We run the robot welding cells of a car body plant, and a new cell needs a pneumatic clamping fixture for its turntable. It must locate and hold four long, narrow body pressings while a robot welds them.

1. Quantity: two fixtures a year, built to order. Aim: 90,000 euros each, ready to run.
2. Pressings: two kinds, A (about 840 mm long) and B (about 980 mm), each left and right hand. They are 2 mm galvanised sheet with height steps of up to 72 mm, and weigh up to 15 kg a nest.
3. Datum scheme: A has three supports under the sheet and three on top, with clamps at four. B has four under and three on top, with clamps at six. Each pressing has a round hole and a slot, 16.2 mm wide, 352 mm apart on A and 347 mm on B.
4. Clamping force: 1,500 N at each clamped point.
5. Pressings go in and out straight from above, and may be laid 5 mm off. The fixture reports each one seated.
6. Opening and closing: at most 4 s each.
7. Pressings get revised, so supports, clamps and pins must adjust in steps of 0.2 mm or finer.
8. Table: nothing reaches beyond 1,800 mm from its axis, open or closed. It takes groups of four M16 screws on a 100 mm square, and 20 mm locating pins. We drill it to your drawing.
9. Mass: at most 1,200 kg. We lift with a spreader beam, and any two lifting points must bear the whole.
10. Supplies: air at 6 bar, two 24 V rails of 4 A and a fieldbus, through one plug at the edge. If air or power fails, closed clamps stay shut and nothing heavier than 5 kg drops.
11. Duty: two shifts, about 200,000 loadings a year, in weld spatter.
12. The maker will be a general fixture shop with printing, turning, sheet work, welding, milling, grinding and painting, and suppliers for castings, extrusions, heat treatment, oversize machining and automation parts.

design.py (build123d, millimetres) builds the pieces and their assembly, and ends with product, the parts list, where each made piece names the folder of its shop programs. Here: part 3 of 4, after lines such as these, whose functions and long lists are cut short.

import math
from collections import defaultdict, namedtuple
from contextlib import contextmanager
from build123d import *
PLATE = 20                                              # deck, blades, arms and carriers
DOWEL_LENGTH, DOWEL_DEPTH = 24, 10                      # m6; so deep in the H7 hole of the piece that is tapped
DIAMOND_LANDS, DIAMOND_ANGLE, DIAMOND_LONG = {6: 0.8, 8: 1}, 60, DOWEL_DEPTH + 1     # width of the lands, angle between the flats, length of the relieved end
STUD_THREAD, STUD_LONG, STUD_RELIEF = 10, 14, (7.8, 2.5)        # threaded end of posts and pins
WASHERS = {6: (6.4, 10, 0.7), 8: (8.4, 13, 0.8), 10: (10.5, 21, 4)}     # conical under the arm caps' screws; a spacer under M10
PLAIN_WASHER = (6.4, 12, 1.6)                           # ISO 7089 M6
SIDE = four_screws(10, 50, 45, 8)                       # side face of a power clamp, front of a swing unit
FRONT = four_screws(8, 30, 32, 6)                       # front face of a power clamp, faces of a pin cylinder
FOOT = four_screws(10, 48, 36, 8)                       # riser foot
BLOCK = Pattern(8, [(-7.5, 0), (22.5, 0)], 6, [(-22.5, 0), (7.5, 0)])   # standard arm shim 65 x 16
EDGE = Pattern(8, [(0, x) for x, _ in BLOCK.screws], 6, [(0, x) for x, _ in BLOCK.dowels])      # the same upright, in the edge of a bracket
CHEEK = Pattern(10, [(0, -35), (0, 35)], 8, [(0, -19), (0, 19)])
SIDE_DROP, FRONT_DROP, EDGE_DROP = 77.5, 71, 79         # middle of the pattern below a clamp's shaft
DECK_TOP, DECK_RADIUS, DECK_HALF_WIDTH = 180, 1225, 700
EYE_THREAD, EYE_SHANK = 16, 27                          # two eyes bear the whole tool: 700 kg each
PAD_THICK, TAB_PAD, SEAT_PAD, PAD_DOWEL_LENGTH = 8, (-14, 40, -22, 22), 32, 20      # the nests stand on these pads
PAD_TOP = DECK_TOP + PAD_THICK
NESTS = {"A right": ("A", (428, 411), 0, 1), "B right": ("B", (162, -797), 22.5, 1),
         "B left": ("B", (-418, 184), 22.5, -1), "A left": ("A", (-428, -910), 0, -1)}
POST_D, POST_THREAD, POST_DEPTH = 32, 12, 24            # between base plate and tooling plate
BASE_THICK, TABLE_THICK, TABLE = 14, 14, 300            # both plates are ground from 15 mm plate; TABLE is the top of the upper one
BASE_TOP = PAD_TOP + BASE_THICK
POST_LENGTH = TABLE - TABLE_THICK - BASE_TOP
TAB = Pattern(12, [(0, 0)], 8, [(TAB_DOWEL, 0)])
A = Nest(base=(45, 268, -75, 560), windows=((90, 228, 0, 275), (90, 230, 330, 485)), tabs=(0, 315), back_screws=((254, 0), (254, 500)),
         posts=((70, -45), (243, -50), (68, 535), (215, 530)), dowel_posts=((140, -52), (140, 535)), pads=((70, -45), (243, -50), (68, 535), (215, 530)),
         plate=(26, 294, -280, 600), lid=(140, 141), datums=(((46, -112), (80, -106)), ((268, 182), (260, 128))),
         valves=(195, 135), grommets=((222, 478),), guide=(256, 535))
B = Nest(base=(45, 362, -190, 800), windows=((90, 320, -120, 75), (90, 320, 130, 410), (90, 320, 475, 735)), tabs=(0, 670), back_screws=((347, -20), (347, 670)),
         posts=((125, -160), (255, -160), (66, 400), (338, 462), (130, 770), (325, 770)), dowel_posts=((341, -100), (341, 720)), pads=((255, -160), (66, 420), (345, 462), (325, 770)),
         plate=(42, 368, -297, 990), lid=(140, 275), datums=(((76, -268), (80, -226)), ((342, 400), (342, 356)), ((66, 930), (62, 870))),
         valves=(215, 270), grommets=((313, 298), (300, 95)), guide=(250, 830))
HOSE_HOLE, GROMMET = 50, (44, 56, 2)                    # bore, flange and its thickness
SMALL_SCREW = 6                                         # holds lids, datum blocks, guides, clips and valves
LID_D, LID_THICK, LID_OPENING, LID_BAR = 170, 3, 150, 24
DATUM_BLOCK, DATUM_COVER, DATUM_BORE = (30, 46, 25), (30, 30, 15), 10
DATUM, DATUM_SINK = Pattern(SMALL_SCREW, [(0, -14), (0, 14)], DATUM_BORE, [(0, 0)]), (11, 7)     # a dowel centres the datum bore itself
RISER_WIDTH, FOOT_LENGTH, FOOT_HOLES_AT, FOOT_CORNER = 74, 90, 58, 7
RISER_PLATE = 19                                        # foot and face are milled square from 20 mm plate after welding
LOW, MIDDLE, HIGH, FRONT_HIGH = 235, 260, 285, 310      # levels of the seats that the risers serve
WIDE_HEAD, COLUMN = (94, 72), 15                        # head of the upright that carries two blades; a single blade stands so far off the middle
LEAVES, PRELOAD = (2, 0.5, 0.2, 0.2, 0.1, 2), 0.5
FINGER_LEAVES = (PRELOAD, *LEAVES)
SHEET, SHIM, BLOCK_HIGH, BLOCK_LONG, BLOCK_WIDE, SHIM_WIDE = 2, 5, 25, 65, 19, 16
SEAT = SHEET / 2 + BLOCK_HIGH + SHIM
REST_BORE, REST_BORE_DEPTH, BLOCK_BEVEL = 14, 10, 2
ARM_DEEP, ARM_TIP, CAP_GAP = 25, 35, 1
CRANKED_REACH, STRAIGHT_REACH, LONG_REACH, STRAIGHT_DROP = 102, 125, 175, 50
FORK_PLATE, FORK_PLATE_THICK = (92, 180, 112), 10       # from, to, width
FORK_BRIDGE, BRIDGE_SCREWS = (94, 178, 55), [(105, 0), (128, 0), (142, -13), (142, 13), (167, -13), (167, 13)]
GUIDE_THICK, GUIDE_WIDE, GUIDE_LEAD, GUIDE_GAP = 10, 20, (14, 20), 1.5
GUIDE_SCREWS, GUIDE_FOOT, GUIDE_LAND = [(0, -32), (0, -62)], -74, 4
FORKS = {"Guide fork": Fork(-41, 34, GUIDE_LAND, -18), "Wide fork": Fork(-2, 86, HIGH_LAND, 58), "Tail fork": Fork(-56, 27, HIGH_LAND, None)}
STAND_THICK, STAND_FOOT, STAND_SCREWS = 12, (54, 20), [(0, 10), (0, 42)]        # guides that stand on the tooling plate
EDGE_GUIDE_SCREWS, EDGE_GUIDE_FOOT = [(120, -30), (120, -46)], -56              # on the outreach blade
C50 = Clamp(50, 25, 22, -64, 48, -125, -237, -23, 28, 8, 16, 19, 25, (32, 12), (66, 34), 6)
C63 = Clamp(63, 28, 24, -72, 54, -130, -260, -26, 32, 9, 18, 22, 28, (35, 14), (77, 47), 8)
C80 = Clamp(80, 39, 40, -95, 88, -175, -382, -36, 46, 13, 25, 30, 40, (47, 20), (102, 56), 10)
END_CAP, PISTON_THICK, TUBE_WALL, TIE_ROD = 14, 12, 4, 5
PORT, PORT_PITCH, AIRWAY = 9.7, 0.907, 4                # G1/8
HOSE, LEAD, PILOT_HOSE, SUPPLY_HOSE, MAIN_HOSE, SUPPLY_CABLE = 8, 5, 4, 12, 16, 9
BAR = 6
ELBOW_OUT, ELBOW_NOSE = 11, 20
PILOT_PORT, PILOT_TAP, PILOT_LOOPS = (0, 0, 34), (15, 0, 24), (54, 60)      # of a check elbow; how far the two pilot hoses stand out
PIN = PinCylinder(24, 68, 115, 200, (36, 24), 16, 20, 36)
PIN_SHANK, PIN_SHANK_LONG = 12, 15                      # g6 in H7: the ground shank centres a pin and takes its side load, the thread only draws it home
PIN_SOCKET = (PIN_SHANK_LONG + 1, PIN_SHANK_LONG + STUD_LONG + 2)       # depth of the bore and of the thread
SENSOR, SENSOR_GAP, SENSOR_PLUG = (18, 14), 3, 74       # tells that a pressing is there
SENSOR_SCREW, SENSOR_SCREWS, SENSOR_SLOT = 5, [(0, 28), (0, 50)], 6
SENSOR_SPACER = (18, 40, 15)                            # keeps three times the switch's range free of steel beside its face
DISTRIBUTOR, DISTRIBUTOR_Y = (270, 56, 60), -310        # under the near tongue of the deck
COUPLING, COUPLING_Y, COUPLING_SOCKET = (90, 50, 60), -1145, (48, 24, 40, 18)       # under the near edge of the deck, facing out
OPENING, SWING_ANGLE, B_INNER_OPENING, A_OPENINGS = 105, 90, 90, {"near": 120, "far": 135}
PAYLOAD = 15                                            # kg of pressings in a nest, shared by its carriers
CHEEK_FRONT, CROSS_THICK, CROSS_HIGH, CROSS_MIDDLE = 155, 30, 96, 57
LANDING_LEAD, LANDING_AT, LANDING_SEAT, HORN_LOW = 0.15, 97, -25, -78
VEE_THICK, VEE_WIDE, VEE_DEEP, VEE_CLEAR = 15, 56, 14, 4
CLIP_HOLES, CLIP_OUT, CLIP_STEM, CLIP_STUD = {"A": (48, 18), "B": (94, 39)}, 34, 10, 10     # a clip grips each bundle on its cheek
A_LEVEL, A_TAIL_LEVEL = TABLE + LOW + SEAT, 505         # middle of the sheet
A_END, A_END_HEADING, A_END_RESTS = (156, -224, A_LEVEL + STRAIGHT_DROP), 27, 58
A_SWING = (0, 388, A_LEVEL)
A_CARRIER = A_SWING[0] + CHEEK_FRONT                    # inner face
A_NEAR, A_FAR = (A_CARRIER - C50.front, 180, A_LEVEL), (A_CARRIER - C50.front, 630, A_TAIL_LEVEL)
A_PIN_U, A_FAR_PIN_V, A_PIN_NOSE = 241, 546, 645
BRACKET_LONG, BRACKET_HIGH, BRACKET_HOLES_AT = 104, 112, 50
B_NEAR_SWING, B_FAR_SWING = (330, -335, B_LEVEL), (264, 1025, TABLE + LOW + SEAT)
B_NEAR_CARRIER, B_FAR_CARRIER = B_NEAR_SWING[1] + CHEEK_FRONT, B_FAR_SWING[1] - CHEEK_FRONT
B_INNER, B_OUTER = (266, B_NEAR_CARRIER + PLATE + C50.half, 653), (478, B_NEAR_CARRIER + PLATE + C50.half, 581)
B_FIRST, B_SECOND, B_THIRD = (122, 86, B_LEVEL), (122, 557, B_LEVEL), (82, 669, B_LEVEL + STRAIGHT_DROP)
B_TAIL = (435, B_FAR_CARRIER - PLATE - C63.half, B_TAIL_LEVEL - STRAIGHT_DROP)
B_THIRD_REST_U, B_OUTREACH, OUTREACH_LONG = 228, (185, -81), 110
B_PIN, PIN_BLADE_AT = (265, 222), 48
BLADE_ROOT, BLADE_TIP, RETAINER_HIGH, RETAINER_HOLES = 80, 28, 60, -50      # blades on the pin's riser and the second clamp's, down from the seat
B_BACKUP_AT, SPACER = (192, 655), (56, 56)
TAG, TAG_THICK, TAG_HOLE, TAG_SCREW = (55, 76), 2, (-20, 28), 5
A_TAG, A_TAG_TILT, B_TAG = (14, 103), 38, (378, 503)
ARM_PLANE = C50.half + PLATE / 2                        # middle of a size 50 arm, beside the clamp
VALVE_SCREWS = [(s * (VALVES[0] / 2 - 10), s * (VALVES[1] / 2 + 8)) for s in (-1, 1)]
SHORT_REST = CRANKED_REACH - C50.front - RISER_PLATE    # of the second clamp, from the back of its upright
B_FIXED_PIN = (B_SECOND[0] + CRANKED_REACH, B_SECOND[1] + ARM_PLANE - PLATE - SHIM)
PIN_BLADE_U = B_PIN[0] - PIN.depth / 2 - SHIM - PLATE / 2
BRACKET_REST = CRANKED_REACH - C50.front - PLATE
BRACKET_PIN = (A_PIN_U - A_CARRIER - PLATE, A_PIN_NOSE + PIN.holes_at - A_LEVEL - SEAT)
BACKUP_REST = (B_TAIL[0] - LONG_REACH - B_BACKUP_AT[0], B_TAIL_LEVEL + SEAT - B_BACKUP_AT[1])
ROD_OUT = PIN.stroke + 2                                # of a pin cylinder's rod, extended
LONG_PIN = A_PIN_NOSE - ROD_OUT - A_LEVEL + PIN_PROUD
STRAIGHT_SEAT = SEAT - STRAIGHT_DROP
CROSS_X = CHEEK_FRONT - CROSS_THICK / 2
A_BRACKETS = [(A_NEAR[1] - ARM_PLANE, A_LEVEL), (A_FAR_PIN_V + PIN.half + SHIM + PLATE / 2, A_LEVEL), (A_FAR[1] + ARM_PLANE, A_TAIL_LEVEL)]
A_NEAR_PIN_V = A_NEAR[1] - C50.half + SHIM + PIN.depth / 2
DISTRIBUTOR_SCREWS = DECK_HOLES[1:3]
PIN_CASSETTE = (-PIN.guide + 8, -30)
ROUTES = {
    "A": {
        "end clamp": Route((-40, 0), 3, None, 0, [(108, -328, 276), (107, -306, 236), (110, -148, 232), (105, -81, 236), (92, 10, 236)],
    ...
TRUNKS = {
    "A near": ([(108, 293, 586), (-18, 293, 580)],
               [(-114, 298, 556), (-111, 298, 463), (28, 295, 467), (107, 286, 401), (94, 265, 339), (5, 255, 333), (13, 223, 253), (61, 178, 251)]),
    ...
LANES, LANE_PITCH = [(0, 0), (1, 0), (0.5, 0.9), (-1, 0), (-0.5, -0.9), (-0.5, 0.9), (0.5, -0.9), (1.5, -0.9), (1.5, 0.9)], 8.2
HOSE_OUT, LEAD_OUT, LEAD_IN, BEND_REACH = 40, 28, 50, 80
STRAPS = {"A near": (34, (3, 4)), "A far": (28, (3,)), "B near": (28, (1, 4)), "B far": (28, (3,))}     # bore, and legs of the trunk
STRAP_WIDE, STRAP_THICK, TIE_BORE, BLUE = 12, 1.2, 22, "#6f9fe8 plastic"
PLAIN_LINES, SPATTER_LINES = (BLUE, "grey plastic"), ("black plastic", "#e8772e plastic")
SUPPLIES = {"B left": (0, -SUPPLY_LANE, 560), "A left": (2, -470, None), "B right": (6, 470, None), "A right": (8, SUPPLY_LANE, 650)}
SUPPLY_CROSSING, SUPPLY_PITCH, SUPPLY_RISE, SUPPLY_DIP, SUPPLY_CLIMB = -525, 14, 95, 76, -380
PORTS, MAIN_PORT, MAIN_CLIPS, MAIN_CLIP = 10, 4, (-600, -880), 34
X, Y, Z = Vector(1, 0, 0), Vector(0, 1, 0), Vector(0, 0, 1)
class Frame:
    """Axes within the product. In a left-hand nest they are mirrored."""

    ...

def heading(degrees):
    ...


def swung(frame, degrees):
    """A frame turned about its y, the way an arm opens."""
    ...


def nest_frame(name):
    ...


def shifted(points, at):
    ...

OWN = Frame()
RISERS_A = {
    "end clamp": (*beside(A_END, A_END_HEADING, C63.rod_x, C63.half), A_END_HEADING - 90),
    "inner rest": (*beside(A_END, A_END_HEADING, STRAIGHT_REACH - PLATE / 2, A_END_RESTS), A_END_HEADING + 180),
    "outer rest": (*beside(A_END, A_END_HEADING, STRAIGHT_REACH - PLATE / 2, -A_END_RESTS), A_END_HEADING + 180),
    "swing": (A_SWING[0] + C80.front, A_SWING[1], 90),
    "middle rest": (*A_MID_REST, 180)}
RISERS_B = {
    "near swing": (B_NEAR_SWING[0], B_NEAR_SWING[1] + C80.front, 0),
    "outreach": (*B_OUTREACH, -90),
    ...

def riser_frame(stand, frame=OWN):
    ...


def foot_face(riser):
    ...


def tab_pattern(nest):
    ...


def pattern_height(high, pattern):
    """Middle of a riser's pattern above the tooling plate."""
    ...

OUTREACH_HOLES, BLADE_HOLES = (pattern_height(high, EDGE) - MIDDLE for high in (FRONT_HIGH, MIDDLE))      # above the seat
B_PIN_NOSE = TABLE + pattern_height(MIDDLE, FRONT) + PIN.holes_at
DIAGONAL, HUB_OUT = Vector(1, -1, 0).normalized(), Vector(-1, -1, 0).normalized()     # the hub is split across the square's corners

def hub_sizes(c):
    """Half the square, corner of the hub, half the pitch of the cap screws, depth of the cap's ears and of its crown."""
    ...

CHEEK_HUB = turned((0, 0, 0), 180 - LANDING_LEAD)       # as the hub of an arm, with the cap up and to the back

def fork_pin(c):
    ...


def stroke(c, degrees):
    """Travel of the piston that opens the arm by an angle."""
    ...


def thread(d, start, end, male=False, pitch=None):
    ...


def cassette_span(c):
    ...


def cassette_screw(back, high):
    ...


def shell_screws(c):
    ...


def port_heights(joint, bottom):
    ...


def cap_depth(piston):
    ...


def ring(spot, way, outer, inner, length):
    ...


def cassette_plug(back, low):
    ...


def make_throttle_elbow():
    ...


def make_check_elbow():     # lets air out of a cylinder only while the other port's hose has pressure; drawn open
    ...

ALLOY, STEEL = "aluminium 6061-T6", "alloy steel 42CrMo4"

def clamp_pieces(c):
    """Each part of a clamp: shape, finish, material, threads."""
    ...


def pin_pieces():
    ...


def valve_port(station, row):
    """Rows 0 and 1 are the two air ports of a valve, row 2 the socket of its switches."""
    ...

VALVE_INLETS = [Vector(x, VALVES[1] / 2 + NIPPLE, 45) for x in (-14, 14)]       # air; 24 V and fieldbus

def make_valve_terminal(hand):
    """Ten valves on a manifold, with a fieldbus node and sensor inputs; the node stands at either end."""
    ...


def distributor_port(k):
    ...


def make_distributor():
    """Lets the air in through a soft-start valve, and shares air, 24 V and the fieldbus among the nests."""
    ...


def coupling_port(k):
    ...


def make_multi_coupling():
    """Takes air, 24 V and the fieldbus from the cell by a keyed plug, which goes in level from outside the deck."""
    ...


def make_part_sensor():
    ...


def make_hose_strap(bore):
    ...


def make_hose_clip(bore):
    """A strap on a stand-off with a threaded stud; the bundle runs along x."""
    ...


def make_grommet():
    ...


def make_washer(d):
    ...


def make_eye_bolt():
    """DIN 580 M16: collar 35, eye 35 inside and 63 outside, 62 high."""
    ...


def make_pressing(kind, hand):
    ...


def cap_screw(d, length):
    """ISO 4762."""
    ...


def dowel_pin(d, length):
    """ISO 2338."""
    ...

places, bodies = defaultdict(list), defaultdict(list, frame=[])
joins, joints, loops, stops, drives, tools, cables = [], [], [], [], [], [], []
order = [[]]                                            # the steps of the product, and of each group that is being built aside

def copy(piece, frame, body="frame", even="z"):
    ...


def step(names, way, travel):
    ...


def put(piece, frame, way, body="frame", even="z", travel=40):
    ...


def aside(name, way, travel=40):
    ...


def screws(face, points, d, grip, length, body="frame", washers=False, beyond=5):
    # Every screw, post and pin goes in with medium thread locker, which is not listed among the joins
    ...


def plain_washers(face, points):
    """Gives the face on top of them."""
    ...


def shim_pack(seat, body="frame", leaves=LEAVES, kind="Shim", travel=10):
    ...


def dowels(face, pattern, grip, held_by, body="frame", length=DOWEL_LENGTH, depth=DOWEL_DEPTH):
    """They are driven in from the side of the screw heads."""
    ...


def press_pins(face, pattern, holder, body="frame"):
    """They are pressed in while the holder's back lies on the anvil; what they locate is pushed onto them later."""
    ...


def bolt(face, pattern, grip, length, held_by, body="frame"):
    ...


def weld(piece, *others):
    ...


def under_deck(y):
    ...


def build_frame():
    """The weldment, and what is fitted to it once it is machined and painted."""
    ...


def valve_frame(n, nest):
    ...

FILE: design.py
def build_table(n, nest, kind, guide):
    """Base plate, valves, posts, tooling plate, lid, datum blocks and standing guide of a nest. The hoses are plugged into the valves before the tooling plate goes on."""
    base = put(f"Base plate {kind}", n.sub((0, 0, PAD_TOP + BASE_THICK / 2)), Z)
    screws(n.sub((0, 0, DECK_TOP)), tab_pattern(nest).screws, TAB.thread, PAD_THICK + BASE_THICK, 40)
    put("Valve terminal " + ("right" if n.right_handed() else "left"), valve_frame(n, nest), Z, even="y")
    screws(valve_frame(n, nest), VALVE_SCREWS, SMALL_SCREW, 6, 16)
    step([copy("Post", n.sub((*p, BASE_TOP)), even="y") for p in nest.posts], Z, 20)
    joins.extend([put("Dowel post", n.sub((*p, BASE_TOP)), Z, even="y"), base, "press"] for p in nest.dowel_posts)
    table = put(f"Tooling plate {kind}", n.sub((0, 0, TABLE - TABLE_THICK / 2)), Z)
    for spot in nest.grommets:
        put("Grommet", n.sub((*spot, TABLE - TABLE_THICK / 2)), Z, travel=25)
    screws(n.sub((0, 0, TABLE - TABLE_THICK)), nest.posts, POST_THREAD, TABLE_THICK, 35)
    top = n.sub((0, 0, TABLE))
    put("Lid", top.sub((*nest.lid, LID_THICK / 2)), Z)
    screws(plain_washers(top.sub((0, 0, LID_THICK)), [nest.lid]), [nest.lid], SMALL_SCREW, 0, 16)
    for block, cover in nest.datums:
        dowels(top.sub((*block, 0)), DATUM, 0, table)
        step([copy("Datum block", top.sub((*block, 0)), even="y"), copy("Datum cover", top.sub((*cover, 0)), even="y")], Z, 30)
        screws(top, shifted(DATUM.screws, block), SMALL_SCREW, DATUM_BLOCK[2] - DATUM_SINK[1], 30)
        screws(top, [cover], SMALL_SCREW, DATUM_COVER[2] - DATUM_SINK[1], 16)
    put(guide, n.sub((nest.guide[0], 0, 0), Y, Z, X), Z)
    screws(top, shifted(STAND_SCREWS, nest.guide), SMALL_SCREW, STAND_FOOT[1], 30)


UPRIGHTS = {"Low upright": (LOW, SIDE), "Middle upright": (MIDDLE, SIDE), "High upright": (HIGH, SIDE),
            "Wide upright": (MIDDLE, FRONT), "High front upright": (FRONT_HIGH, FRONT), "Pin upright": (MIDDLE, EDGE), "Outreach upright": (FRONT_HIGH, EDGE)}
Riser = namedtuple("Riser", "frame face upright")


@contextmanager
def riser(name, stand, piece, n, way=Z):
    """Welds a riser, lets its load be fitted on the bench, and bolts it down."""
    r = riser_frame(stand, n).unmirrored()
    with aside(f"{name} riser", way, FOOT_LENGTH):
        foot = put("Riser foot", r.sub((0, 0, RISER_PLATE / 2), Y, X, -Z), Z)
        post = put(piece, r.sub((RISER_PLATE / 2, 0, 0), -Y, Z, -X), Z)
        weld(post, foot)
        weld(put("Riser gusset", r.sub((RISER_PLATE, 0, RISER_PLATE), X, Z, Y), r.x), foot, post)
        yield Riser(r, r.face((0, 0, pattern_height(*UPRIGHTS[piece])), X, Y), post)
    bolt(foot_face(r), FOOT, RISER_PLATE, 30, foot)


def gauge(holder):
    """Thickness of the plate that a unit is screwed to."""
    return RISER_PLATE if holder.partition("-")[0] in UPRIGHTS else PLATE


def fit_rest(seat, body="frame", piece="Rest"):
    """A rest on its shim pack; z of the seat points toward the sheet."""
    shim_pack(seat, body)
    rest = put(piece, seat.sub((0, 0, SHIM)), seat.z, body, "y", 10)
    dowels(seat, BLOCK, SEAT, rest, body)
    screws(seat, BLOCK.screws, BLOCK.thread, SHIM + BLOCK_HIGH - REST_BORE_DEPTH, 30, body)
    return rest


def fit_blade(piece, b, holes_at, holder, body="frame", shimmed=False):
    """A blade or bracket that stands out from a plate along its own x; one that carries a pin stands on a shim pack."""
    pack = SHIM if shimmed else 0
    if shimmed:
        shim_pack(b.face((0, holes_at, 0), X, Y), body)
    blade = put(piece, b, b.x, body)
    bolt(b.face((pack, holes_at, 0), -X, Z), EDGE, gauge(holder) + pack, 30 + pack, holder, body)
    return blade


def fit_part_sensor(name, face, body="frame"):
    """face: on a fork or blade, level with the seat of its rest, with y pointing away from the sheet."""
    out = SENSOR_SPACER[2]
    put("Sensor spacer", face.sub((0, 0, out / 2)), face.z, body)
    put("Part sensor", face.sub((0, 0, out), Y, X), face.z, body, "y")
    screws(face, SENSOR_SCREWS, SENSOR_SCREW, out + SENSOR[1], 40, body)
    outlets[name] = body, [(face.at((0, SENSOR_PLUG, out + SENSOR[1] / 2)), face.y)]


def rest_riser(nest, name, stand, piece, guide, outward=90, way=Z):
    """guide: the piece that goes on the blade's free face, on washers that keep it clear of the clamp's arm; outward: the heading of its x."""
    n, high = nest_frame(nest), UPRIGHTS[piece][0]
    with riser(f"{nest} {name}", stand, piece, n, way) as r:
        put("Rest blade", r.frame.sub((-PLATE / 2, 0, high), Y, Z, X), -r.frame.x)
        bolt(r.face, SIDE, RISER_PLATE, 35, r.upright)
        fit_rest(r.frame.sub((-PLATE / 2, 0, high), Y, X, Z))
        face = plain_washers(Frame(r.frame.at((-PLATE, 0, high)), n.way(heading(outward)), Z, -r.frame.x), GUIDE_SCREWS)
        put(guide, face.sub((0, 0, GUIDE_THICK / 2)), face.z)
        screws(face, GUIDE_SCREWS, SMALL_SCREW, GUIDE_THICK, 25)
        if guide in FORKS and FORKS[guide].sensor:
            fit_part_sensor(f"{nest} part sensor", face.sub((FORKS[guide].sensor, 0, GUIDE_THICK), -X, -Y))


def clamp_frame(n, shaft, degrees, arm_side, inverted=False):
    """x along the closed arm, y toward the side of the arm, z from the cylinder to the head."""
    return n.sub(shaft, heading(degrees), heading(arm_side), -Z if inverted else Z)


Unit = namedtuple("Unit", "name size frame body crank joint travel touch", defaults=[0])
units, outlets = {}, {}                                 # outlets: where the hoses and the lead of each unit start


def potted(housing, board):
    joins.append([board, housing, "glue"])
    return housing, board


def fit_elbows(name, f, back, heights, body, check=False):
    """The two elbows of a cylinder; gives where each hose starts, and which way. Each check elbow is piloted from the other's inlet."""
    kind, _, which = name.split(" ", 2)
    swivels = ROUTES[kind][which].elbows
    frames = [f.face((back, 0, z), -X, Y * math.sin(math.radians(a)) - Z * math.cos(math.radians(a))) for z, a in zip(heights, swivels)]
    step([copy("Check elbow" if check else "Throttle elbow", e, body, "y") for e in frames], -f.x, 10)
    for start, end, out in zip(frames, frames[::-1], PILOT_LOOPS * check):
        corners = [start.at(PILOT_TAP), start.at((*PILOT_TAP[:2], out)), end.at((*PILOT_PORT[:2], out)), end.at(PILOT_PORT)]
        cables.append({"d": PILOT_HOSE, "finish": BLUE, "through": rounded([(body, p) for p in corners])})
    return [(e.at((ELBOW_NOSE, 0, ELBOW_OUT)), e.x) for e in frames]


def fit_clamp(name, c, f, opening, touch, way, on="frame", check=False):
    """A bought toggle clamp: piston, link and crank close a loop. A screw in its rod sets the opening angle. touch: degrees short of locked, as drawn."""
    own = f.unmirrored()

    def part(piece, body, frame=own):
        return copy(f"Clamp {c.bore} {piece}", frame, body)

    piston, link, shaft = f"{name} piston", f"{name} link", f"{name} arm"
    whole, short = stroke(c, opening), stroke(c, touch)
    travel, (low, high) = whole - short, cassette_span(c)
    pin, tip, slid = fork_pin(c) - Z * short, swung(OWN, touch).at((0, 0, c.crank)), own.sub((0, 0, -short))
    lean = (tip - pin).get_angle(Z * c.crank - fork_pin(c))
    shells = [part("left shell", on), part("right shell", on)]
    cylinder, rod, crank = part("cylinder", on), part("piston rod", piston, slid), part("crank shaft", shaft, swung(own, touch))
    stop = part("angle adjuster", piston, own.sub((c.rod_x, 0, c.bottom + END_CAP + travel)))
    step([*shells, cylinder, rod, crank, stop, part("piston seal", piston, slid), part("rod seal", on), part("toggle link", link, swung(own.sub(pin), lean).sub(-fork_pin(c))),
          part("needle bearing", on), part("needle bearing", on, own.sub(x=-X, y=-Y)), *(part("shell screw", on, own.face(p, Y, X)) for p in shell_screws(c)),
          *potted(part(f"sensor cassette {opening}", on), part("cassette board", on)),
          part("cassette screw", on, own.face(cassette_screw(c.back, high), -X, Y)), part("release pin", on), part("release buffer", on)], way, 30)
    ports = fit_elbows(name, f, c.rod_x - cap_depth(c.piston) / 2, port_heights(c.joint, c.bottom), on, check or c is C80)
    axis = [*-own.y]
    joints.append({"name": name, "type": "hinge", "on": on, "moves": shaft, "at": [*f.origin], "axis": axis, "range": [-touch, opening - touch]})
    joints.append({"name": piston, "type": "slide", "on": on, "moves": piston, "at": [*f.at((c.rod_x, 0, c.joint))], "axis": [*-f.z], "range": [-short, travel]})
    joints.append({"name": link, "type": "hinge", "on": piston, "moves": link, "at": [*f.at(pin)], "axis": axis})
    loops.append({"between": [link, shaft], "at": [*f.at(tip)], "axis": axis})
    stops.extend([{"joint": piston, "at": -short, "between": [rod, cylinder]}, {"joint": piston, "at": travel, "between": [stop, cylinder]}])
    force = round(BAR / 10 * math.pi * c.bore ** 2 / 4, -1)
    drives.append({"joint": piston, "by": [cylinder, rod], "rated": round(BAR / 10 * math.pi * (c.bore ** 2 - c.rod ** 2) / 4, -1), "peak": force, "speed": round(whole / (2 if c is C80 else 1))})
    outlets[name] = on, ports + [(f.at(cassette_plug(c.back, low)), -f.x)]
    units[name] = Unit(name, c, f, on, crank, piston, travel, touch)
    return units[name]


def side_mount(c, f, side):
    return f.face((c.rod_x, side * c.half, -SIDE_DROP), Y * side, X), SIDE


def front_mount(c, f):
    pattern, drop = (SIDE, SIDE_DROP) if c is C80 else (FRONT, FRONT_DROP)
    return f.face((c.front, 0, -drop), X, Y), pattern


def bolt_side(unit, side, holder):
    """The side holes are 12 deep and want 11 of thread: a 20 mm plate takes spacer washers."""
    (face, pattern), thick = side_mount(unit.size, unit.frame, side), gauge(holder) == PLATE
    screws(face, pattern.screws, pattern.thread, gauge(holder), 35 if thick else 30, unit.body, washers=thick)


def bolt_front(unit, holder):
    face, pattern = front_mount(unit.size, unit.frame)
    screws(face, pattern.screws, pattern.thread, gauge(holder), 35 if unit.size is C80 else 30, unit.body)


ARMS = {"Cranked arm": (CRANKED_REACH, SEAT), "Straight arm": (STRAIGHT_REACH, STRAIGHT_SEAT), "Long arm": (LONG_REACH, STRAIGHT_SEAT)}


def touch_angle(piece):
    """Degrees short of locked at which the heel of an arm's finger meets the sheet."""
    return round(math.degrees(PRELOAD / (ARMS[piece][0] - BLOCK_LONG / 2 + BLOCK_BEVEL)), 2)


def fit_cap(piece, c, hub, body):
    """The cap screws are class 12.9: M6 at 17 N m, M8 at 41 N m, M10 in aluminium at 45 N m."""
    _, _, screw, ear, _ = hub_sizes(c)
    cap = put(piece, hub, hub.z, body, travel=25)
    screws(hub.face((0, 0, 0), HUB_OUT, DIAGONAL), [(-screw, 0), (screw, 0)], c.cap_screw, ear, {50: 25, 63: 30, 80: 50}[c.bore], body, washers=c is not C80, beyond=120)
    return cap


def fit_arm(unit, piece, sides=(1,), travel=40):
    """Arm, finger and cap; with two sides, a fork under one plate."""
    c, f, body, (reach, seat) = unit.size, swung(unit.frame, unit.touch), f"{unit.name} arm", ARMS[piece]
    cover, pack, seats = FORK_PLATE_THICK if len(sides) > 1 else 0, SHIM + PRELOAD, []
    for side in sides:
        p = f.sub((0, side * (c.half + PLATE / 2), 0), X, Z, Y * side)
        face = p.face((reach, seat - pack, 0), Y, X)
        with aside(f"{unit.name} arm {len(seats) + 1}", f.z, travel):
            put("Finger", face.sub(z=-Z), face.z, body, "y")
            shim_pack(face, body, FINGER_LEAVES)
            lever = put(piece, p, face.z, body)
            joins.append([lever, unit.crank, "clamp"])
            dowels(face, BLOCK, pack + ARM_DEEP, lever, body)
            if not cover:
                screws(face, BLOCK.screws, BLOCK.thread, pack + ARM_DEEP, 40, body)
        fit_cap("Arm cap" if c is C50 else "Large arm cap", c, p, body)
        seats.append(face)
    if cover:
        under = f.sub((0, 0, seat + ARM_DEEP))
        with aside(f"{unit.name} fork plate", f.z):
            put("Fork bridge", under.sub((0, 0, -cover / 2)), f.z, body)
            put("Fork plate", under.sub((0, 0, cover / 2)), f.z, body)
            screws(under, BRIDGE_SCREWS, BLOCK.thread, cover, 2 * cover, body)
        for face in seats:
            screws(face, BLOCK.screws, BLOCK.thread, pack + ARM_DEEP + cover, 40 + cover, body)


def armed_clamp(name, c, f, opening, piece, way, on="frame", sides=(1,)):
    with aside(name, way):
        unit = fit_clamp(name, c, f, opening, touch_angle(piece), way, on, len(sides) > 1)      # two fingers are too heavy to sink
        fit_arm(unit, piece, sides)
    return unit


def fit_pin_cylinder(name, f, pin, face, on="frame"):
    """Shims and cylinder are pushed onto the holder's dowels; the locating pin is screwed in last."""
    own = f.unmirrored()

    def part(piece, body, frame=own):
        return copy(f"Pin cylinder {piece}", frame, body)

    back = -PIN.depth / 2
    shim_pack(face.sub((0, 0, SHIM), z=-Z), on, kind="Pin shim", travel=DOWEL_LENGTH)
    with aside(name, -face.z, DOWEL_LENGTH):
        guide, barrel, rod, bush = part("guide housing", on), part("barrel", on), part("piston rod", name), part("bush", on)
        step([guide, barrel, rod, bush, part("piston seal", name), part("rod seal", on), *potted(part("sensor cassette", on), part("cassette board", on)),
              part("cassette screw", on, own.face(cassette_screw(back, PIN_CASSETTE[1]), -X, Y))], Z, 0)
        ports = fit_elbows(name, f, back, port_heights(-PIN.guide, -PIN.length), on)
    screws(face, FRONT.screws, FRONT.thread, PLATE + SHIM, 35, on)
    put(pin, f.sub((0, 0, ROD_OUT)), f.z, name, "y", LONG_PIN + PIN_SOCKET[1])
    joins.append([bush, guide, "press"])
    joints.append({"name": name, "type": "slide", "on": on, "moves": name, "at": [*f.origin], "axis": [*-f.z], "range": [0, PIN.stroke]})
    stops.extend({"joint": name, "at": at, "between": [rod, barrel]} for at in (0, PIN.stroke))
    drives.append({"joint": name, "by": [barrel, rod], "rated": 250, "peak": 350, "speed": 40})
    outlets[name] = on, ports + [(f.at(cassette_plug(back, PIN_CASSETTE[0])), -f.x)]
    units[name] = Unit(name, PIN, f, on, rod, name, PIN.stroke)


def load_pressing(name):
    """The customer's part is laid on the fixed rests; all that comes later is shimmed to it."""
    put(f"Pressing {name}", nest_frame(name), Z, even="y", travel=150)

def swing_riser(name, f, stand, piece, n):
    """Gives the swing unit, and the wedge that its carrier lands on."""
    with riser(name, stand, piece, n) as r:
        weld(put("Landing horn", f.sub((0, 0, 0), X, Z, Y), f.x), r.upright)
        press_pins(*front_mount(C80, f), r.upright)
        bolt_front(unit := fit_clamp(name, C80, f, SWING_ANGLE, LANDING_LEAD, -f.x), r.upright)
    return unit, fit_rest(f.sub((LANDING_AT, 0, LANDING_SEAT)), piece="Landing wedge")


@contextmanager
def swing_arm(unit, wedge, piece, frame):
    """The carrier is built aside and set down on its landing. The cheeks come on from the sides, and their caps are tightened last."""
    f, body = unit.frame, f"{unit.name} arm"
    back = f.face((CHEEK_FRONT - CROSS_THICK, 0, CROSS_MIDDLE), X, Y)
    with aside(f"{unit.name} carrier", Z, 300):
        cross = put("Cross block", back.sub((0, 0, CROSS_THICK / 2)), f.x, body)
        for face in (back, back.face((0, 0, CROSS_THICK), -Z, X)):
            press_pins(face, FRONT, cross, body)
        vee = put("Landing vee", back.sub((0, -CROSS_MIDDLE, -VEE_THICK / 2)), -f.x, body)
        carrier = put(piece, frame, f.x, body)
        screws(back, FRONT.screws, FRONT.thread, CROSS_THICK + PLATE, CROSS_THICK + PLATE + VEE_THICK, body)
        yield body, carrier
    stops.append({"joint": unit.name, "at": 0, "between": [vee, wedge]})
    for p in (f.sub((0, s * (C80.half + PLATE / 2), 0), X, Z, Y * s) for s in (-1, 1)):
        cheek = put("Cheek", p, p.z, body, travel=25)
        bolt(p.sub((CROSS_X, CROSS_MIDDLE, -PLATE / 2)), CHEEK, PLATE, 35, cheek, body)
        joins.append([fit_cap("Cheek cap", C80, p.sub(x=CHEEK_HUB.x, y=CHEEK_HUB.y), body), unit.crank, "clamp"])


def interlock():
    """What a carrier holds lets go before it swings."""
    for swing in (unit for unit in units.values() if unit.size is C80):
        for joint in joints:
            if joint["name"] in (swing.name, swing.joint, f"{swing.name} link"):
                joint["after"] = {rider.joint: rider.travel for rider in units.values() if rider.body == f"{swing.name} arm"}


def build_nest_a(name):
    n = nest_frame(name)
    build_table(n, A, "A", "Tail guide")
    for rest, guide, outward in (("inner rest", "Guide finger", A_END_HEADING - 90), ("outer rest", "Guide finger", A_END_HEADING + 90), ("middle rest", "Guide fork", 90)):
        rest_riser(name, rest, RISERS_A[rest], "Low upright", guide, outward)
    load_pressing(name)
    with riser(f"{name} end clamp", RISERS_A["end clamp"], "High upright", n) as r:
        f = clamp_frame(n, A_END, A_END_HEADING, A_END_HEADING - 90)
        press_pins(*side_mount(C63, f, 1), r.upright)
        bolt_side(armed_clamp(f"{name} end clamp", C63, f, OPENING, "Straight arm", -f.y, sides=(1, -1)), 1, r.upright)
    swing = swing_riser(f"{name} swing", clamp_frame(n, A_SWING, 90, 180), RISERS_A["swing"], "Low upright", n)
    with swing_arm(*swing, "Carrier A", n.sub((A_CARRIER + PLATE / 2, 0, 0), Y, Z, X)) as (body, carrier):
        clamps = {"near": clamp_frame(n, A_NEAR, 90, 180, True), "far": clamp_frame(n, A_FAR, 90, 0, True)}
        for f in clamps.values():
            press_pins(*front_mount(C50, f), carrier, body)
        frames, brackets = [n.sub((A_CARRIER + PLATE, v, level + SEAT), X, Z, Y) for v, level in A_BRACKETS], []
        for b, piece in zip(frames, ("Pin bracket", "Pin bracket", "Rest bracket")):
            brackets.append(fit_blade(piece, b, BRACKET_HOLES_AT, carrier, body, piece == "Pin bracket"))
            rest = fit_rest(b.face((BRACKET_REST, 0, 0), -Y, X), body)
        near, far, _ = frames
        seats = near.face((*BRACKET_PIN, PLATE / 2 + SHIM), -Z, X), far.face((*BRACKET_PIN, -PLATE / 2 - SHIM), Z, X)
        for seat, bracket in zip(seats, brackets):
            press_pins(seat, FRONT, bracket, body)
    tools.append({"on": rest, "at": [*n.at((A_PIN_U, A_SWING[1], A_LEVEL))], "payload_kg": PAYLOAD})
    for which, f in clamps.items():
        bolt_front(fit_clamp(f"{name} {which} clamp", C50, f, A_OPENINGS[which], touch_angle("Cranked arm"), -n.x, body), carrier)
    fit_pin_cylinder(f"{name} far pin", n.sub((A_PIN_U, A_FAR_PIN_V, A_PIN_NOSE), -X, Y, -Z), "Long pin", seats[1], body)
    fit_pin_cylinder(f"{name} near pin", n.sub((A_PIN_U, A_NEAR_PIN_V, A_PIN_NOSE), -Y, X, -Z), "Long pin", seats[0], body)
    tag = near.sub((*A_TAG, -PLATE / 2), heading(90 - A_TAG_TILT), heading(180 - A_TAG_TILT), -Z)
    put("Tag", tag.sub((-TAG_HOLE[0], -TAG_HOLE[1], TAG_THICK / 2)), tag.z, body)
    screws(tag, [(0, 0)], TAG_SCREW, TAG_THICK, 12, body)
    for which in A_OPENINGS:
        fit_arm(units[f"{name} {which} clamp"], "Cranked arm")


def build_nest_b(name):
    n, level = nest_frame(name), TABLE + MIDDLE
    build_table(n, B, "B", "End guide")
    put("Tag", n.sub((*B_TAG, TABLE + TAG_THICK / 2)), Z)
    screws(n.sub((*B_TAG, TABLE)), [TAG_HOLE], TAG_SCREW, TAG_THICK, 12)
    with riser(f"{name} third clamp", RISERS_B["third clamp"], "High front upright", n) as r:
        f = clamp_frame(n, B_THIRD, 90, 180)
        press_pins(*front_mount(C63, f), r.upright)
        bolt_front(third := fit_clamp(f"{name} third clamp", C63, f, OPENING, touch_angle("Straight arm"), -n.x), r.upright)
    with riser(f"{name} second clamp", RISERS_B["second clamp"], "Wide upright", n) as r:
        f = clamp_frame(n, B_SECOND, 90, 180)
        press_pins(*front_mount(C50, f), r.upright)
        near, far = (n.sub((B_SECOND[0] + C50.front + RISER_PLATE, B_SECOND[1] + s * ARM_PLANE, level), X, Z, Y) for s in (-1, 1))
    fit_blade("Short blade", near, BLADE_HOLES, r.upright)
    fit_rest(near.face((SHORT_REST, 0, 0), Y, X))
    fit_blade("Retainer blade", far, BLADE_HOLES, r.upright, shimmed=True)
    bolt_front(second := fit_clamp(f"{name} second clamp", C50, f, OPENING, touch_angle("Cranked arm"), -n.x), r.upright)
    seat = far.face((SHORT_REST, RETAINER_HOLES, -PLATE / 2), -Z, X)
    shim_pack(seat)
    bolt(seat, BLOCK, SHIM + PLATE, 35, put("Pin retainer", n.sub((*B_FIXED_PIN, level), X, Z, Y), Z, travel=80))
    put("Fixed pin", n.sub((*B_FIXED_PIN, level)), Z, even="y")
    rest_riser(name, "third rest", RISERS_B["third rest"], "Middle upright", "Tail fork", way=n.x)
    with riser(f"{name} outreach", RISERS_B["outreach"], "Outreach upright", n) as r:
        b = n.sub((B_OUTREACH[0], B_OUTREACH[1] + COLUMN, level), X, Z, Y)
        fit_blade("Outreach blade", b, OUTREACH_HOLES, r.upright)
        fit_rest(b.face((OUTREACH_LONG, 0, 0), Y, X))
        face = plain_washers(b.sub((0, 0, -PLATE / 2), z=-Z), EDGE_GUIDE_SCREWS)
        put("Edge guide", face.sub((EDGE_GUIDE_SCREWS[0][0], 0, 0), Z, Y, X), face.z)
        screws(b.sub((0, 0, -PLATE / 2)), EDGE_GUIDE_SCREWS, SMALL_SCREW, PLATE, 30)
    with riser(f"{name} pin", RISERS_B["pin"], "Pin upright", n) as r:
        b = n.sub((PIN_BLADE_U, B_PIN[1] - PIN_BLADE_AT, level), Y, Z, X)
        blade = fit_blade("Pin blade", b, BLADE_HOLES, r.upright, shimmed=True)
        seat = b.face((PIN_BLADE_AT, SEAT - FRONT_DROP, PLATE / 2 + SHIM), -Z, X)
        press_pins(seat, FRONT, blade)
        fit_pin_cylinder(f"{name} pin", n.sub((*B_PIN, B_PIN_NOSE), -X, Y, Z), "Stub pin", seat)
    rest_riser(name, "first rest", RISERS_B["first rest"], "Middle upright", "Wide fork")
    load_pressing(name)
    fit_arm(third, "Straight arm")
    fit_arm(second, "Cranked arm")
    with riser(f"{name} first clamp", RISERS_B["first clamp"], "Middle upright", n) as r:
        f = clamp_frame(n, B_FIRST, 90, 180)
        press_pins(*side_mount(C50, f, 1), r.upright)
        bolt_side(armed_clamp(f"{name} first clamp", C50, f, OPENING, "Cranked arm", n.y), 1, r.upright)

    swing = swing_riser(f"{name} near swing", clamp_frame(n, B_NEAR_SWING, 0, -90), RISERS_B["near swing"], "Middle upright", n)
    with swing_arm(*swing, "Near carrier", n.sub((0, B_NEAR_CARRIER + PLATE / 2, 0), X, Z, Y)) as (body, carrier):
        f, outer = clamp_frame(n, B_INNER, 90, 0, True), clamp_frame(n, B_OUTER, -90, 180, True)
        press_pins(*side_mount(C50, f, -1), carrier, body)
        press_pins(*side_mount(C50, outer, 1), carrier, body)
        seat = n.sub((B_OUTER[0] - CRANKED_REACH, B_NEAR_CARRIER + PLATE / 2, B_OUTER[2] + SEAT), X, Y, -Z)
        tools.append({"on": fit_rest(seat, body), "at": [*seat.at((0, 0, SEAT))], "payload_kg": PAYLOAD / 2})
        inner = fit_clamp(f"{name} inner clamp", C50, f, B_INNER_OPENING, touch_angle("Cranked arm"), n.y, body)
        bolt_side(inner, -1, carrier)
    bolt_side(armed_clamp(f"{name} outer clamp", C50, outer, OPENING, "Cranked arm", n.y, body), 1, carrier)
    fit_arm(inner, "Cranked arm", travel=180)
    with aside(f"{name} inner blade", f.y):
        blade = put("Clamp blade", f.sub((0, ARM_PLANE, 0), X, Z, Y), f.y, body)
        press_pins(*side_mount(C50, f, 1), blade, body)
        fit_rest(f.sub((CRANKED_REACH, ARM_PLANE, -SEAT)), body)
    bolt_side(inner, 1, blade)

    swing = swing_riser(f"{name} far swing", clamp_frame(n, B_FAR_SWING, 180, -90), RISERS_B["far swing"], "Low upright", n)
    with swing_arm(*swing, "Far carrier", n.sub((0, B_FAR_CARRIER - PLATE / 2, 0), X, Z, Y)) as (body, carrier):
        f = clamp_frame(n, B_TAIL, -90, 180, True)
        press_pins(*side_mount(C63, f, -1), carrier, body)
        face, deep = n.sub((B_BACKUP_AT[0], B_FAR_CARRIER - PLATE, B_BACKUP_AT[1]), X, Z, -Y), 2 * C63.half
        spacer = put("Spacer block", face.sub((0, 0, deep / 2)), face.z, body)
        dowels(face, FRONT, deep, spacer, body)
        press_pins(face.face((0, 0, deep), -Z, X), FRONT, spacer, body)
        b = face.sub((0, 0, deep + PLATE / 2))
        put("Backup blade", b, face.z, body)
        screws(face, FRONT.screws, FRONT.thread, deep + PLATE, 90, body)
        seat = b.face((*BACKUP_REST, 0), -Y, X)
        tools.append({"on": fit_rest(seat, body), "at": [*seat.at((0, 0, SEAT))], "payload_kg": PAYLOAD / 2})
        fit_part_sensor(f"{name} tail sensor", b.sub((*BACKUP_REST, PLATE / 2)), body)      # tells that the tail is clamped to its rest
        bolt_side(tail := fit_clamp(f"{name} tail clamp", C63, f, OPENING, touch_angle("Long arm"), -n.y, body), -1, carrier)
    fit_arm(tail, "Long arm")


# ================================================================ hoses and leads
def rounded(corners):
    """Points and directions along a line through (body, corner), with each corner rounded as far as its neighbours allow."""
    legs = [b - a for (_, a), (_, b) in zip(corners, corners[1:])]
    share = [leg.length / (1 if k in (0, len(legs) - 1) else 2) for k, leg in enumerate(legs)]
    line = [(corners[0][0], corners[0][1], legs[0])]
    for k, (body, corner) in enumerate(corners[1:-1]):
        reach = min(share[k], share[k + 1], BEND_REACH)
        for j, side in ((k, -1), (k + 1, 1)):
            if corners[j][0] == corners[j + 1][0]:      # the loop at a hinge hangs free
                line.append((body, corner + legs[j].normalized() * reach * side, legs[j]))
    line.append((corners[-1][0], corners[-1][1], legs[-1]))
    kept = line[:1]
    for entry in line[1:-1]:
        if min((entry[1] - kept[-1][1]).length, (entry[1] - line[-1][1]).length) > 12:
            kept.append(entry)
    return [[body, [round(v, 2) for v in point], [round(v, 4) for v in way.normalized()]] for body, point, way in kept + line[-1:]]


def side_by_side(points, lane):
    """The corners of one line of a bundle."""
    ways = [(b - a).normalized() for a, b in zip(points, points[1:])]
    ways = [ways[0], *((a + b).normalized() for a, b in zip(ways, ways[1:])), ways[-1]]
    across, out = ways[0].cross(Vector(1, 2, 4)), []
    for point, way in zip(points, ways):
        across = (across - way * across.dot(way)).normalized()
        out.append(point + (across * lane[0] + way.cross(across) * lane[1]) * LANE_PITCH)
    return out


def route_lines(route, ends, valves):
    """The two hoses and the lead of a unit, in its nest: row, corners of its own, and corners that it shares with its trunk."""
    trunk = [Vector(p) for part in TRUNKS.get(route.trunk, ()) for p in part]
    for row, (start, way) in zip(range(3 - len(ends), 3), ends):
        own = [Vector(p) for p in (route.lead if row == 2 and route.lead else route.points)]
        port = Vector(*valves, BASE_TOP) + valve_port(route.station, row)
        yield (row, [start, start + way * (HOSE_OUT if row < 2 else LEAD_OUT), *side_by_side(own, LANES[row])],
               side_by_side(trunk, LANES[route.lane + row]) if trunk else [], [port - X * LEAD_IN, port])


def tie(start, end, along, bore, body):
    across = Plane((start + end) / 2, z_dir=end - start).offset(along)
    order[-1].append({"put": [copy(f"Hose strap {bore}", Frame(across.origin, across.x_dir, across.y_dir, across.z_dir), body)], "in_place": "tied"})


def tie_bundle(trunk, lines, clip_hole):
    """A clip holds the bundle on the cheek of its swing arm, and straps keep it together further on."""
    (size, legs), bodies_along = STRAPS[trunk], [body for body, _ in lines[0]]
    middle = [sum((line[k][1] for line in lines), Vector()) / len(lines) for k in range(len(bodies_along))]
    f = units[bodies_along[0].removesuffix(" arm")].frame
    side, run = math.copysign(1, (middle[0] - f.origin).dot(f.y)), f.local(middle[1] - middle[0])
    seat = f.face((clip_hole[0], side * (C80.half + PLATE), clip_hole[1]), Y * side, Vector(run.X, 0, run.Z).normalized())
    put(f"Hose clip {size}", seat, seat.z, bodies_along[0], "y", 60)
    for k in legs:
        tie(middle[k], middle[k + 1], STRAP_WIDE * (0.7 if bodies_along[k] == "frame" else -0.7), size, bodies_along[k])      # clear of the free loop


def lay_lines(name):
    kind, n = NESTS[name][0], nest_frame(name)
    nest, bundles = A if kind == "A" else B, defaultdict(list)
    for which, route in ROUTES[kind].items():
        body, ends = outlets[f"{name} {which}"]
        swinging = len(TRUNKS[route.trunk][0]) if route.trunk else 0
        lines = list(route_lines(route, [(n.local(point - n.origin), n.local(way)) for point, way in ends], nest.valves))
        for leg in route.ties:
            tie(*(n.at((lines[0][1][k] + lines[1][1][k]) / 2) for k in (leg + 2, leg + 3)), 0, TIE_BORE, body)
        for row, own, shared, last in lines:
            corners = [(body if k < len(own) + swinging else "frame", n.at(p)) for k, p in enumerate(own + shared + last)]
            cables.append({"d": LEAD if row == 2 else HOSE, "finish": (SPATTER_LINES if route.trunk else PLAIN_LINES)[row == 2], "through": rounded(corners)})
            bundles[route.trunk].append(corners[len(own):])
    for trunk in filter(None, bundles):
        tie_bundle(trunk, bundles[trunk], CLIP_HOLES[kind])
    first, lane, end = SUPPLIES[name]
    for k, (d, finish) in enumerate(((SUPPLY_HOSE, BLUE), (SUPPLY_CABLE, "black rubber"))):
        port, inlet = under_deck(DISTRIBUTOR_Y).at(distributor_port(first + k)), valve_frame(n, nest).at(VALVE_INLETS[k])
        over = (SUPPLY_CABLE / 2 + 1, -SUPPLY_HOSE / 2)[k]
        rise, low, dip = inlet + n.y * SUPPLY_RISE, DECK_TOP - PLATE - CLIP_OUT + over, SUPPLY_DIP + over
        crossing = SUPPLY_CROSSING - SUPPLY_PITCH * min(first + k, PORTS - 1 - first - k)       # the outermost turns first
        along = [Vector(lane, y, low) for y in (SUPPLY_CLIMB, end)] if end else []
        corners = [port, port - Y * LEAD_IN, Vector(port.X, crossing, dip), Vector(lane, crossing, dip), *along, Vector(rise.X, rise.Y, low), rise, inlet]
        cables.append({"d": d, "finish": finish, "through": rounded([("frame", p) for p in corners])})


def lay_main():
    """Air and the hybrid cable from the multi-coupling to the distributor."""
    for k, (d, finish, x) in enumerate(((MAIN_HOSE, BLUE, -SUPPLY_CABLE / 2 - 1), (SUPPLY_CABLE, "black rubber", MAIN_HOSE / 2))):
        start, end = under_deck(COUPLING_Y).at(coupling_port(k)), under_deck(DISTRIBUTOR_Y).at(distributor_port(MAIN_PORT + k))
        clipped = [Vector(x, y, DECK_TOP - PLATE - CLIP_OUT) for y in (start.Y + 3 * LEAD_IN, end.Y - 3 * LEAD_IN)]
        cables.append({"d": d, "finish": finish, "through": rounded([("frame", p) for p in (start, start + Y * LEAD_IN, *clipped, end - Y * LEAD_IN, end)])})


# ================================================================ materials, finishes and the list of pieces
S235, S355, FREE_CUTTING, WEAR_STEEL = "mild steel S235", "structural steel S355", "free-cutting steel 11SMnPb30", "wear steel 450 HB"
YELLOW, BLACK, BLACK_PAINT = "#e3cf12 paint", "blackened steel", "black paint"
MADE = {
    "Deck": (S235, YELLOW), "Leg": (S235, YELLOW), "Mounting pad": (S235, YELLOW), "Beam wall": (S235, YELLOW), "Beam web": (S235, YELLOW),
    "Beam end": (S235, YELLOW), "Eye pad": (S235, YELLOW), "Rib": (S235, YELLOW), "Centre pad": (S235, YELLOW),
    "Rail": (S235, YELLOW), "Tab pad": (S235, YELLOW), "Seat pad": (S235, YELLOW),
    "Base plate A": (S235, BLACK), "Base plate B": (S235, BLACK), "Tooling plate A": (S235, BLACK_PAINT), "Tooling plate B": (S235, BLACK_PAINT),
    "Post": (FREE_CUTTING, BLACK), "Dowel post": (FREE_CUTTING, BLACK), "Lid": (S235, "#d23c1e paint"), "Datum block": ("steel C45", "zinc steel"), "Datum cover": (ALLOY, "aluminium"),
    "Riser foot": (S235, YELLOW), "Riser gusset": (S235, YELLOW), "Landing horn": (S235, YELLOW), "Tag": (ALLOY, "white paint"), **{piece: (S235, YELLOW) for piece in UPRIGHTS},
    "Finger": ("steel C45", BLACK), "Rest": ("steel C45", BLACK), "Landing wedge": (WEAR_STEEL, BLACK), "Landing vee": (WEAR_STEEL, BLACK),
    **{f"{kind} {thick}": ("stainless steel 304", "stainless steel") for kind in ("Shim", "Pin shim") for thick in LEAVES},
    "Guide finger": (S235, BLACK), **{piece: (S235, BLACK) for piece in FORKS}, "Tail guide": (S235, BLACK), "End guide": (S235, BLACK), "Edge guide": (S235, BLACK),
    "Rest blade": (S235, BLACK), "Clamp blade": (S235, BLACK), "Outreach blade": (S235, BLACK), "Backup blade": (S235, BLACK), "Short blade": (S235, BLACK),
    "Pin blade": (S235, BLACK), "Retainer blade": (S235, BLACK), "Pin retainer": (S355, BLACK),
    "Pin bracket": (S235, BLACK), "Rest bracket": (S235, BLACK), "Spacer block": (S235, BLACK), "Sensor spacer": (ALLOY, BLACK_PAINT),
    "Fixed pin": ("case-hardening steel 16MnCr5", "steel"), "Long pin": ("case-hardening steel 16MnCr5", "steel"), "Stub pin": ("case-hardening steel 16MnCr5", "steel"),
    "Cranked arm": (S355, BLACK), "Straight arm": (S355, BLACK), "Long arm": (S355, BLACK), "Arm cap": (S355, BLACK), "Large arm cap": (S355, BLACK),
    "Fork plate": (S235, BLACK), "Fork bridge": (S235, BLACK),
    "Cheek": (ALLOY, BLACK_PAINT), "Cheek cap": (S355, BLACK), "Cross block": (ALLOY, BLACK_PAINT), "Carrier A": (S235, YELLOW), "Near carrier": (S235, YELLOW), "Far carrier": (S235, BLACK),
    **{f"Diamond pin {d}": ("case-hardening steel 16MnCr5", "steel") for d in DIAMOND_LANDS}}
UNITS = {"Clamp 50": "pneumatic toggle clamp, bore 50, 6 bar, 160 N m, with 24 V sensor cassette",
         "Clamp 63": "pneumatic toggle clamp, bore 63, 6 bar, 380 N m, with 24 V sensor cassette",
         "Clamp 80": "pneumatic toggle swing unit, bore 80, 6 bar, 800 N m, with 24 V sensor cassette",
         "Pin cylinder": "pneumatic locating pin cylinder, bore 30, stroke 20, 6 bar, with 24 V sensor cassette"}
DENSITY = {ALLOY: 2.7, STEEL: 7.8, "bearing steel 100Cr6": 6.5, "rubber NBR": 1.2, "PA6-GF30": 1.4, "phosphor bronze": 8.8, "FR4": 1.9}


def planned_threads():
    """Where two made pieces screw together."""
    def tapped(d, points, thick):
        return [thread(d, (*p, -thick / 2), (*p, thick / 2)) for p in points]

    def stud(shoulder):
        return [thread(STUD_THREAD, (0, 0, shoulder - STUD_RELIEF[1]), (0, 0, shoulder - STUD_LONG), True)]

    return {"Post": stud(0) + [thread(POST_THREAD, (0, 0, POST_LENGTH), (0, 0, POST_LENGTH - POST_DEPTH))],
            "Base plate A": tapped(STUD_THREAD, A.posts, BASE_THICK), "Base plate B": tapped(STUD_THREAD, B.posts, BASE_THICK),
            "Pin retainer": [thread(STUD_THREAD, *((0, -deep, 0) for deep in PIN_SOCKET))], **{pin: stud(-PIN_SHANK_LONG) for pin in ("Fixed pin", "Long pin", "Stub pin")}}


def work_cycle():
    """The welded pressings are let go, the carriers swing clear for the change of parts, and all closes again until the fingers touch."""
    def move(opened, seconds):
        return {"move": {unit.joint: unit.travel if unit in opened else 0 for unit in units.values()}, "seconds": seconds}

    clamps, pins, swings = ([unit for unit in units.values() if unit.size in sizes] for sizes in ((C50, C63), (PIN,), (C80,)))
    carried_pins = [unit for unit in pins if unit.body != "frame"]
    return [move(clamps, 1), move(clamps + pins, 0.5),
            move(clamps + pins + swings, 2),                # the pressings are lifted out
            move(clamps + carried_pins + swings, 0.5),      # the pins of nests B rise; only then are the next pressings laid in
            move(clamps + carried_pins, 2),                 # once each nest's fixed sensor finds its pressing seated
            move(clamps, 0.5), move([], 1)]


def air_way(unit):
    """From the mouth of a unit's closing port to the room behind its piston."""
    c, (_, (_, (mouth, way), _)) = unit.size, outlets[unit.name]
    x, bottom = (0, -PIN.length) if c is PIN else (c.rod_x, c.bottom)
    return {"of": "air", "bar": BAR, "in": [*mouth - way], "out": [*unit.frame.at((x - c.piston[0] / 4 - 2, 0, bottom + END_CAP + 5))], "bore": AIRWAY - 1}


def catalogue():
    """The shape of each piece, and its entry in the list of pieces."""
    shapes, pieces = {}, {}
    for piece, (material, finish) in MADE.items():
        folder = piece.lower().replace(" ", "_").replace(".", "_")
        shapes[piece], pieces[piece] = globals()["make_" + folder](), {"folder": folder, "material": material, "finish": finish}
    for piece, threads in planned_threads().items():
        pieces[piece]["threads"] = threads
    for unit, parts in [(f"Clamp {c.bore}", clamp_pieces(c)) for c in (C50, C63, C80)] + [("Pin cylinder", pin_pieces())]:
        for part, (shape, finish, material, threads) in parts.items():
            shapes[f"{unit} {part}"] = shape
            pieces[f"{unit} {part}"] = {"bought": UNITS[unit], "finish": finish, "material": material, "grams": round(shape.volume * DENSITY[material] / 1000, 1), "threads": threads}
    for name, (kind, _, _, hand) in NESTS.items():
        shapes[f"Pressing {name}"] = make_pressing(kind, hand)
        pieces[f"Pressing {name}"] = {"bought": f"the customer's body pressing {name}", "prop": True, "finish": "#e6e8ea paint", "material": "galvanised steel DX51D"}
    for piece in places:
        kind, _, size = piece.partition(" ")
        if kind in ("Screw", "Dowel") and piece not in MADE:
            shapes[piece] = (cap_screw if kind == "Screw" else dowel_pin)(*map(int, size.lstrip("M").split("x")))
            pieces[piece] = {"bought": ("ISO4762 " if kind == "Screw" else "ISO2338 ") + size, "finish": "steel" if kind == "Dowel" else BLACK if size in ("M12x35", "M10x50") else "zinc steel"}
    for piece, shape, entry in (
            ("Eye bolt", make_eye_bolt(), {"bought": "eye bolt DIN 580 M16", "finish": "steel", "material": "cold-heading steel C10C",
                                           "grams": 280, "threads": [thread(EYE_THREAD, (0, 0, 0), (0, 0, -EYE_SHANK), True)]}),
            *((f"Washer {d}", make_washer(d), {"bought": f"{'hardened spacer' if d == 10 else 'ribbed conical safety'} washer {inner} x {outer} x {thick}",
                                               "finish": BLACK, "material": "spring steel"}) for d, (inner, outer, thick) in WASHERS.items()),
            ("Plain washer", ring((0, 0, 0), Z, PLAIN_WASHER[1], PLAIN_WASHER[0], PLAIN_WASHER[2]), {"bought": "ISO7089 M6", "finish": "zinc steel"}),
            ("Grommet", make_grommet(), {"bought": f"rubber grommet for a {HOSE_HOLE} hole in {TABLE_THICK} mm plate", "finish": "black rubber", "material": "rubber NBR", "grams": 12}),
            ("Throttle elbow", make_throttle_elbow(), {"bought": "exhaust throttle elbow G1/8, 8 mm push-in", "finish": "nickel", "material": "brass C360", "grams": 25,
                                                       "threads": [thread(PORT, (0, 0, 0), (0, 0, -6), True, PORT_PITCH)]}),
            ("Check elbow", make_check_elbow(), {"bought": "pilot-operated check valve G1/8 with exhaust throttle and manual bleed, 8 mm push-in, 4 mm pilot", "finish": "nickel",
                                                 "material": "brass C360", "grams": 45, "threads": [thread(PORT, (0, 0, 0), (0, 0, -6), True, PORT_PITCH)]}),
            *((f"Valve terminal {side}", make_valve_terminal(hand), {"bought": f"valve terminal, ten valves 24 V 1 W (5/2 bistable; 5/3 exhaust centre for swing units), fieldbus node with 20 inputs on the {side}, IP65",
                                                                     "finish": "grey plastic", "material": ALLOY, "grams": 2600}) for side, hand in (("left", -1), ("right", 1))),
            *((f"Hose strap {bore}", make_hose_strap(bore), {"bought": f"hook-and-loop cable strap {STRAP_WIDE} wide, for a bundle of {bore}", "flexible": True,
                                                             "finish": "black plastic", "material": "PA6", "grams": 2}) for bore in (TIE_BORE, *(size for size, _ in STRAPS.values()))),
            *((f"Hose clip {bore}", make_hose_clip(bore), {"bought": f"bundle clip {bore} on a stand-off with M6 stud", "finish": "black plastic", "material": "PA6-GF30", "grams": 12,
                                                           "threads": [thread(SMALL_SCREW, (0, 0, 0), (0, 0, -CLIP_STUD), True)]}) for bore, _ in STRAPS.values()),
            ("Part sensor", make_part_sensor(), {"bought": "inductive proximity switch, flush, 24 V PNP, range 5 mm, M8 plug", "finish": "black plastic", "material": "PA6-GF30", "grams": 40}),
            ("Multi-coupling", make_multi_coupling(), {"bought": "multi-coupling socket for air 6 bar, 24 V 4 A and fieldbus", "finish": "aluminium", "material": ALLOY, "grams": 600}),
            ("Distributor", make_distributor(), {"bought": "distributor with soft-start valve for air 6 bar, 24 V 4 A and fieldbus", "finish": "aluminium", "material": ALLOY, "grams": 1500,
                                                 "threads": [thread(10, (x, 0, 0), (x, 0, -18)) for x, _ in DISTRIBUTOR_SCREWS]})):
        shapes[piece], pieces[piece] = shape, entry
    return shapes, {piece: pieces[piece] for piece in places}


if __name__ == "__main__":
    build_frame()
    lay_main()
    for nest_name, (design, *_) in NESTS.items():
        (build_nest_a if design == "A" else build_nest_b)(nest_name)
        lay_lines(nest_name)
    interlock()
    shapes, pieces = catalogue()

    def copies(piece):
        return [place * shapes[piece] for place in places[piece]]

    assembly = Compound(children=[
        *copies("Deck"),  # Deck
        *copies("Leg"),  # Leg
        *copies("Mounting pad"),  # Mounting pad
        *copies("Beam wall"),  # Beam wall
        *copies("Beam web"),  # Beam web
        *copies("Beam end"),  # Beam end
        *copies("Eye pad"),  # Eye pad
        *copies("Rib"),  # Rib
        *copies("Centre pad"),  # Centre pad
        *copies("Rail"),  # Rail
        *copies("Tab pad"),  # Tab pad
        *copies("Seat pad"),  # Seat pad
        *copies("Dowel 8x20"),  # Dowel 8x20
        *copies("Eye bolt"),  # Eye bolt
        *copies("Hose clip 28"),  # Hose clip 28
        *copies("Hose clip 34"),  # Hose clip 34
        *copies("Distributor"),  # Distributor
        *copies("Screw M10x35"),  # Screw M10x35
        *copies("Multi-coupling"),  # Multi-coupling
        *copies("Screw M6x70"),  # Screw M6x70
        *copies("Base plate A"),  # Base plate A
        *copies("Screw M12x40"),  # Screw M12x40
        *copies("Valve terminal right"),  # Valve terminal right
        *copies("Screw M6x16"),  # Screw M6x16
        *copies("Post"),  # Post
        *copies("Dowel post"),  # Dowel post
        *copies("Tooling plate A"),  # Tooling plate A
        *copies("Grommet"),  # Grommet
        *copies("Screw M12x35"),  # Screw M12x35
        *copies("Lid"),  # Lid
        *copies("Plain washer"),  # Plain washer
        *copies("Dowel 10x24"),  # Dowel 10x24
        *copies("Datum block"),  # Datum block
        *copies("Datum cover"),  # Datum cover
        *copies("Screw M6x30"),  # Screw M6x30
        *copies("Tail guide"),  # Tail guide
        *copies("Riser foot"),  # Riser foot
        *copies("Low upright"),  # Low upright
        *copies("Riser gusset"),  # Riser gusset
        *copies("Rest blade"),  # Rest blade
        *copies("Dowel 8x24"),  # Dowel 8x24
        *copies("Diamond pin 8"),  # Diamond pin 8
        *copies("Shim 2"),  # Shim 2
        *copies("Shim 0.5"),  # Shim 0.5
        *copies("Shim 0.2"),  # Shim 0.2
        *copies("Shim 0.1"),  # Shim 0.1
        *copies("Rest"),  # Rest
        *copies("Dowel 6x24"),  # Dowel 6x24
        *copies("Diamond pin 6"),  # Diamond pin 6
        *copies("Screw M8x30"),  # Screw M8x30
        *copies("Guide finger"),  # Guide finger
        *copies("Screw M10x30"),  # Screw M10x30
        *copies("Guide fork"),  # Guide fork
        *copies("Sensor spacer"),  # Sensor spacer
        *copies("Part sensor"),  # Part sensor
        *copies("Screw M5x40"),  # Screw M5x40
        *copies("Pressing A right"),  # Pressing A right
        *copies("High upright"),  # High upright
        *copies("Clamp 63 left shell"),  # Clamp 63 left shell
        *copies("Clamp 63 right shell"),  # Clamp 63 right shell
        *copies("Clamp 63 cylinder"),  # Clamp 63 cylinder
        *copies("Clamp 63 piston rod"),  # Clamp 63 piston rod
        *copies("Clamp 63 crank shaft"),  # Clamp 63 crank shaft
        *copies("Clamp 63 angle adjuster"),  # Clamp 63 angle adjuster
        *copies("Clamp 63 piston seal"),  # Clamp 63 piston seal
        *copies("Clamp 63 rod seal"),  # Clamp 63 rod seal
        *copies("Clamp 63 toggle link"),  # Clamp 63 toggle link
        *copies("Clamp 63 needle bearing"),  # Clamp 63 needle bearing
        *copies("Clamp 63 shell screw"),  # Clamp 63 shell screw
        *copies("Clamp 63 sensor cassette 105"),  # Clamp 63 sensor cassette 105
        *copies("Clamp 63 cassette board"),  # Clamp 63 cassette board
        *copies("Clamp 63 cassette screw"),  # Clamp 63 cassette screw
        *copies("Clamp 63 release pin"),  # Clamp 63 release pin
        *copies("Clamp 63 release buffer"),  # Clamp 63 release buffer
        *copies("Throttle elbow"),  # Throttle elbow
        *copies("Finger"),  # Finger
        *copies("Straight arm"),  # Straight arm
        *copies("Large arm cap"),  # Large arm cap
        *copies("Washer 8"),  # Washer 8
        *copies("Fork bridge"),  # Fork bridge
        *copies("Fork plate"),  # Fork plate
        *copies("Screw M8x20"),  # Screw M8x20
        *copies("Screw M8x50"),  # Screw M8x50
        *copies("Landing horn"),  # Landing horn
        *copies("Clamp 80 left shell"),  # Clamp 80 left shell
        *copies("Clamp 80 right shell"),  # Clamp 80 right shell
        *copies("Clamp 80 cylinder"),  # Clamp 80 cylinder
        *copies("Clamp 80 piston rod"),  # Clamp 80 piston rod
        *copies("Clamp 80 crank shaft"),  # Clamp 80 crank shaft
        *copies("Clamp 80 angle adjuster"),  # Clamp 80 angle adjuster
        *copies("Clamp 80 piston seal"),  # Clamp 80 piston seal
        *copies("Clamp 80 rod seal"),  # Clamp 80 rod seal
        *copies("Clamp 80 toggle link"),  # Clamp 80 toggle link
        *copies("Clamp 80 needle bearing"),  # Clamp 80 needle bearing
        *copies("Clamp 80 shell screw"),  # Clamp 80 shell screw
        *copies("Clamp 80 sensor cassette 90"),  # Clamp 80 sensor cassette 90
        *copies("Clamp 80 cassette board"),  # Clamp 80 cassette board
        *copies("Clamp 80 cassette screw"),  # Clamp 80 cassette screw
        *copies("Clamp 80 release pin"),  # Clamp 80 release pin
        *copies("Clamp 80 release buffer"),  # Clamp 80 release buffer
        *copies("Check elbow"),  # Check elbow
        *copies("Landing wedge"),  # Landing wedge
        *copies("Cross block"),  # Cross block
        *copies("Landing vee"),  # Landing vee
        *copies("Carrier A"),  # Carrier A
        *copies("Screw M8x65"),  # Screw M8x65
        *copies("Pin bracket"),  # Pin bracket
        *copies("Screw M8x35"),  # Screw M8x35
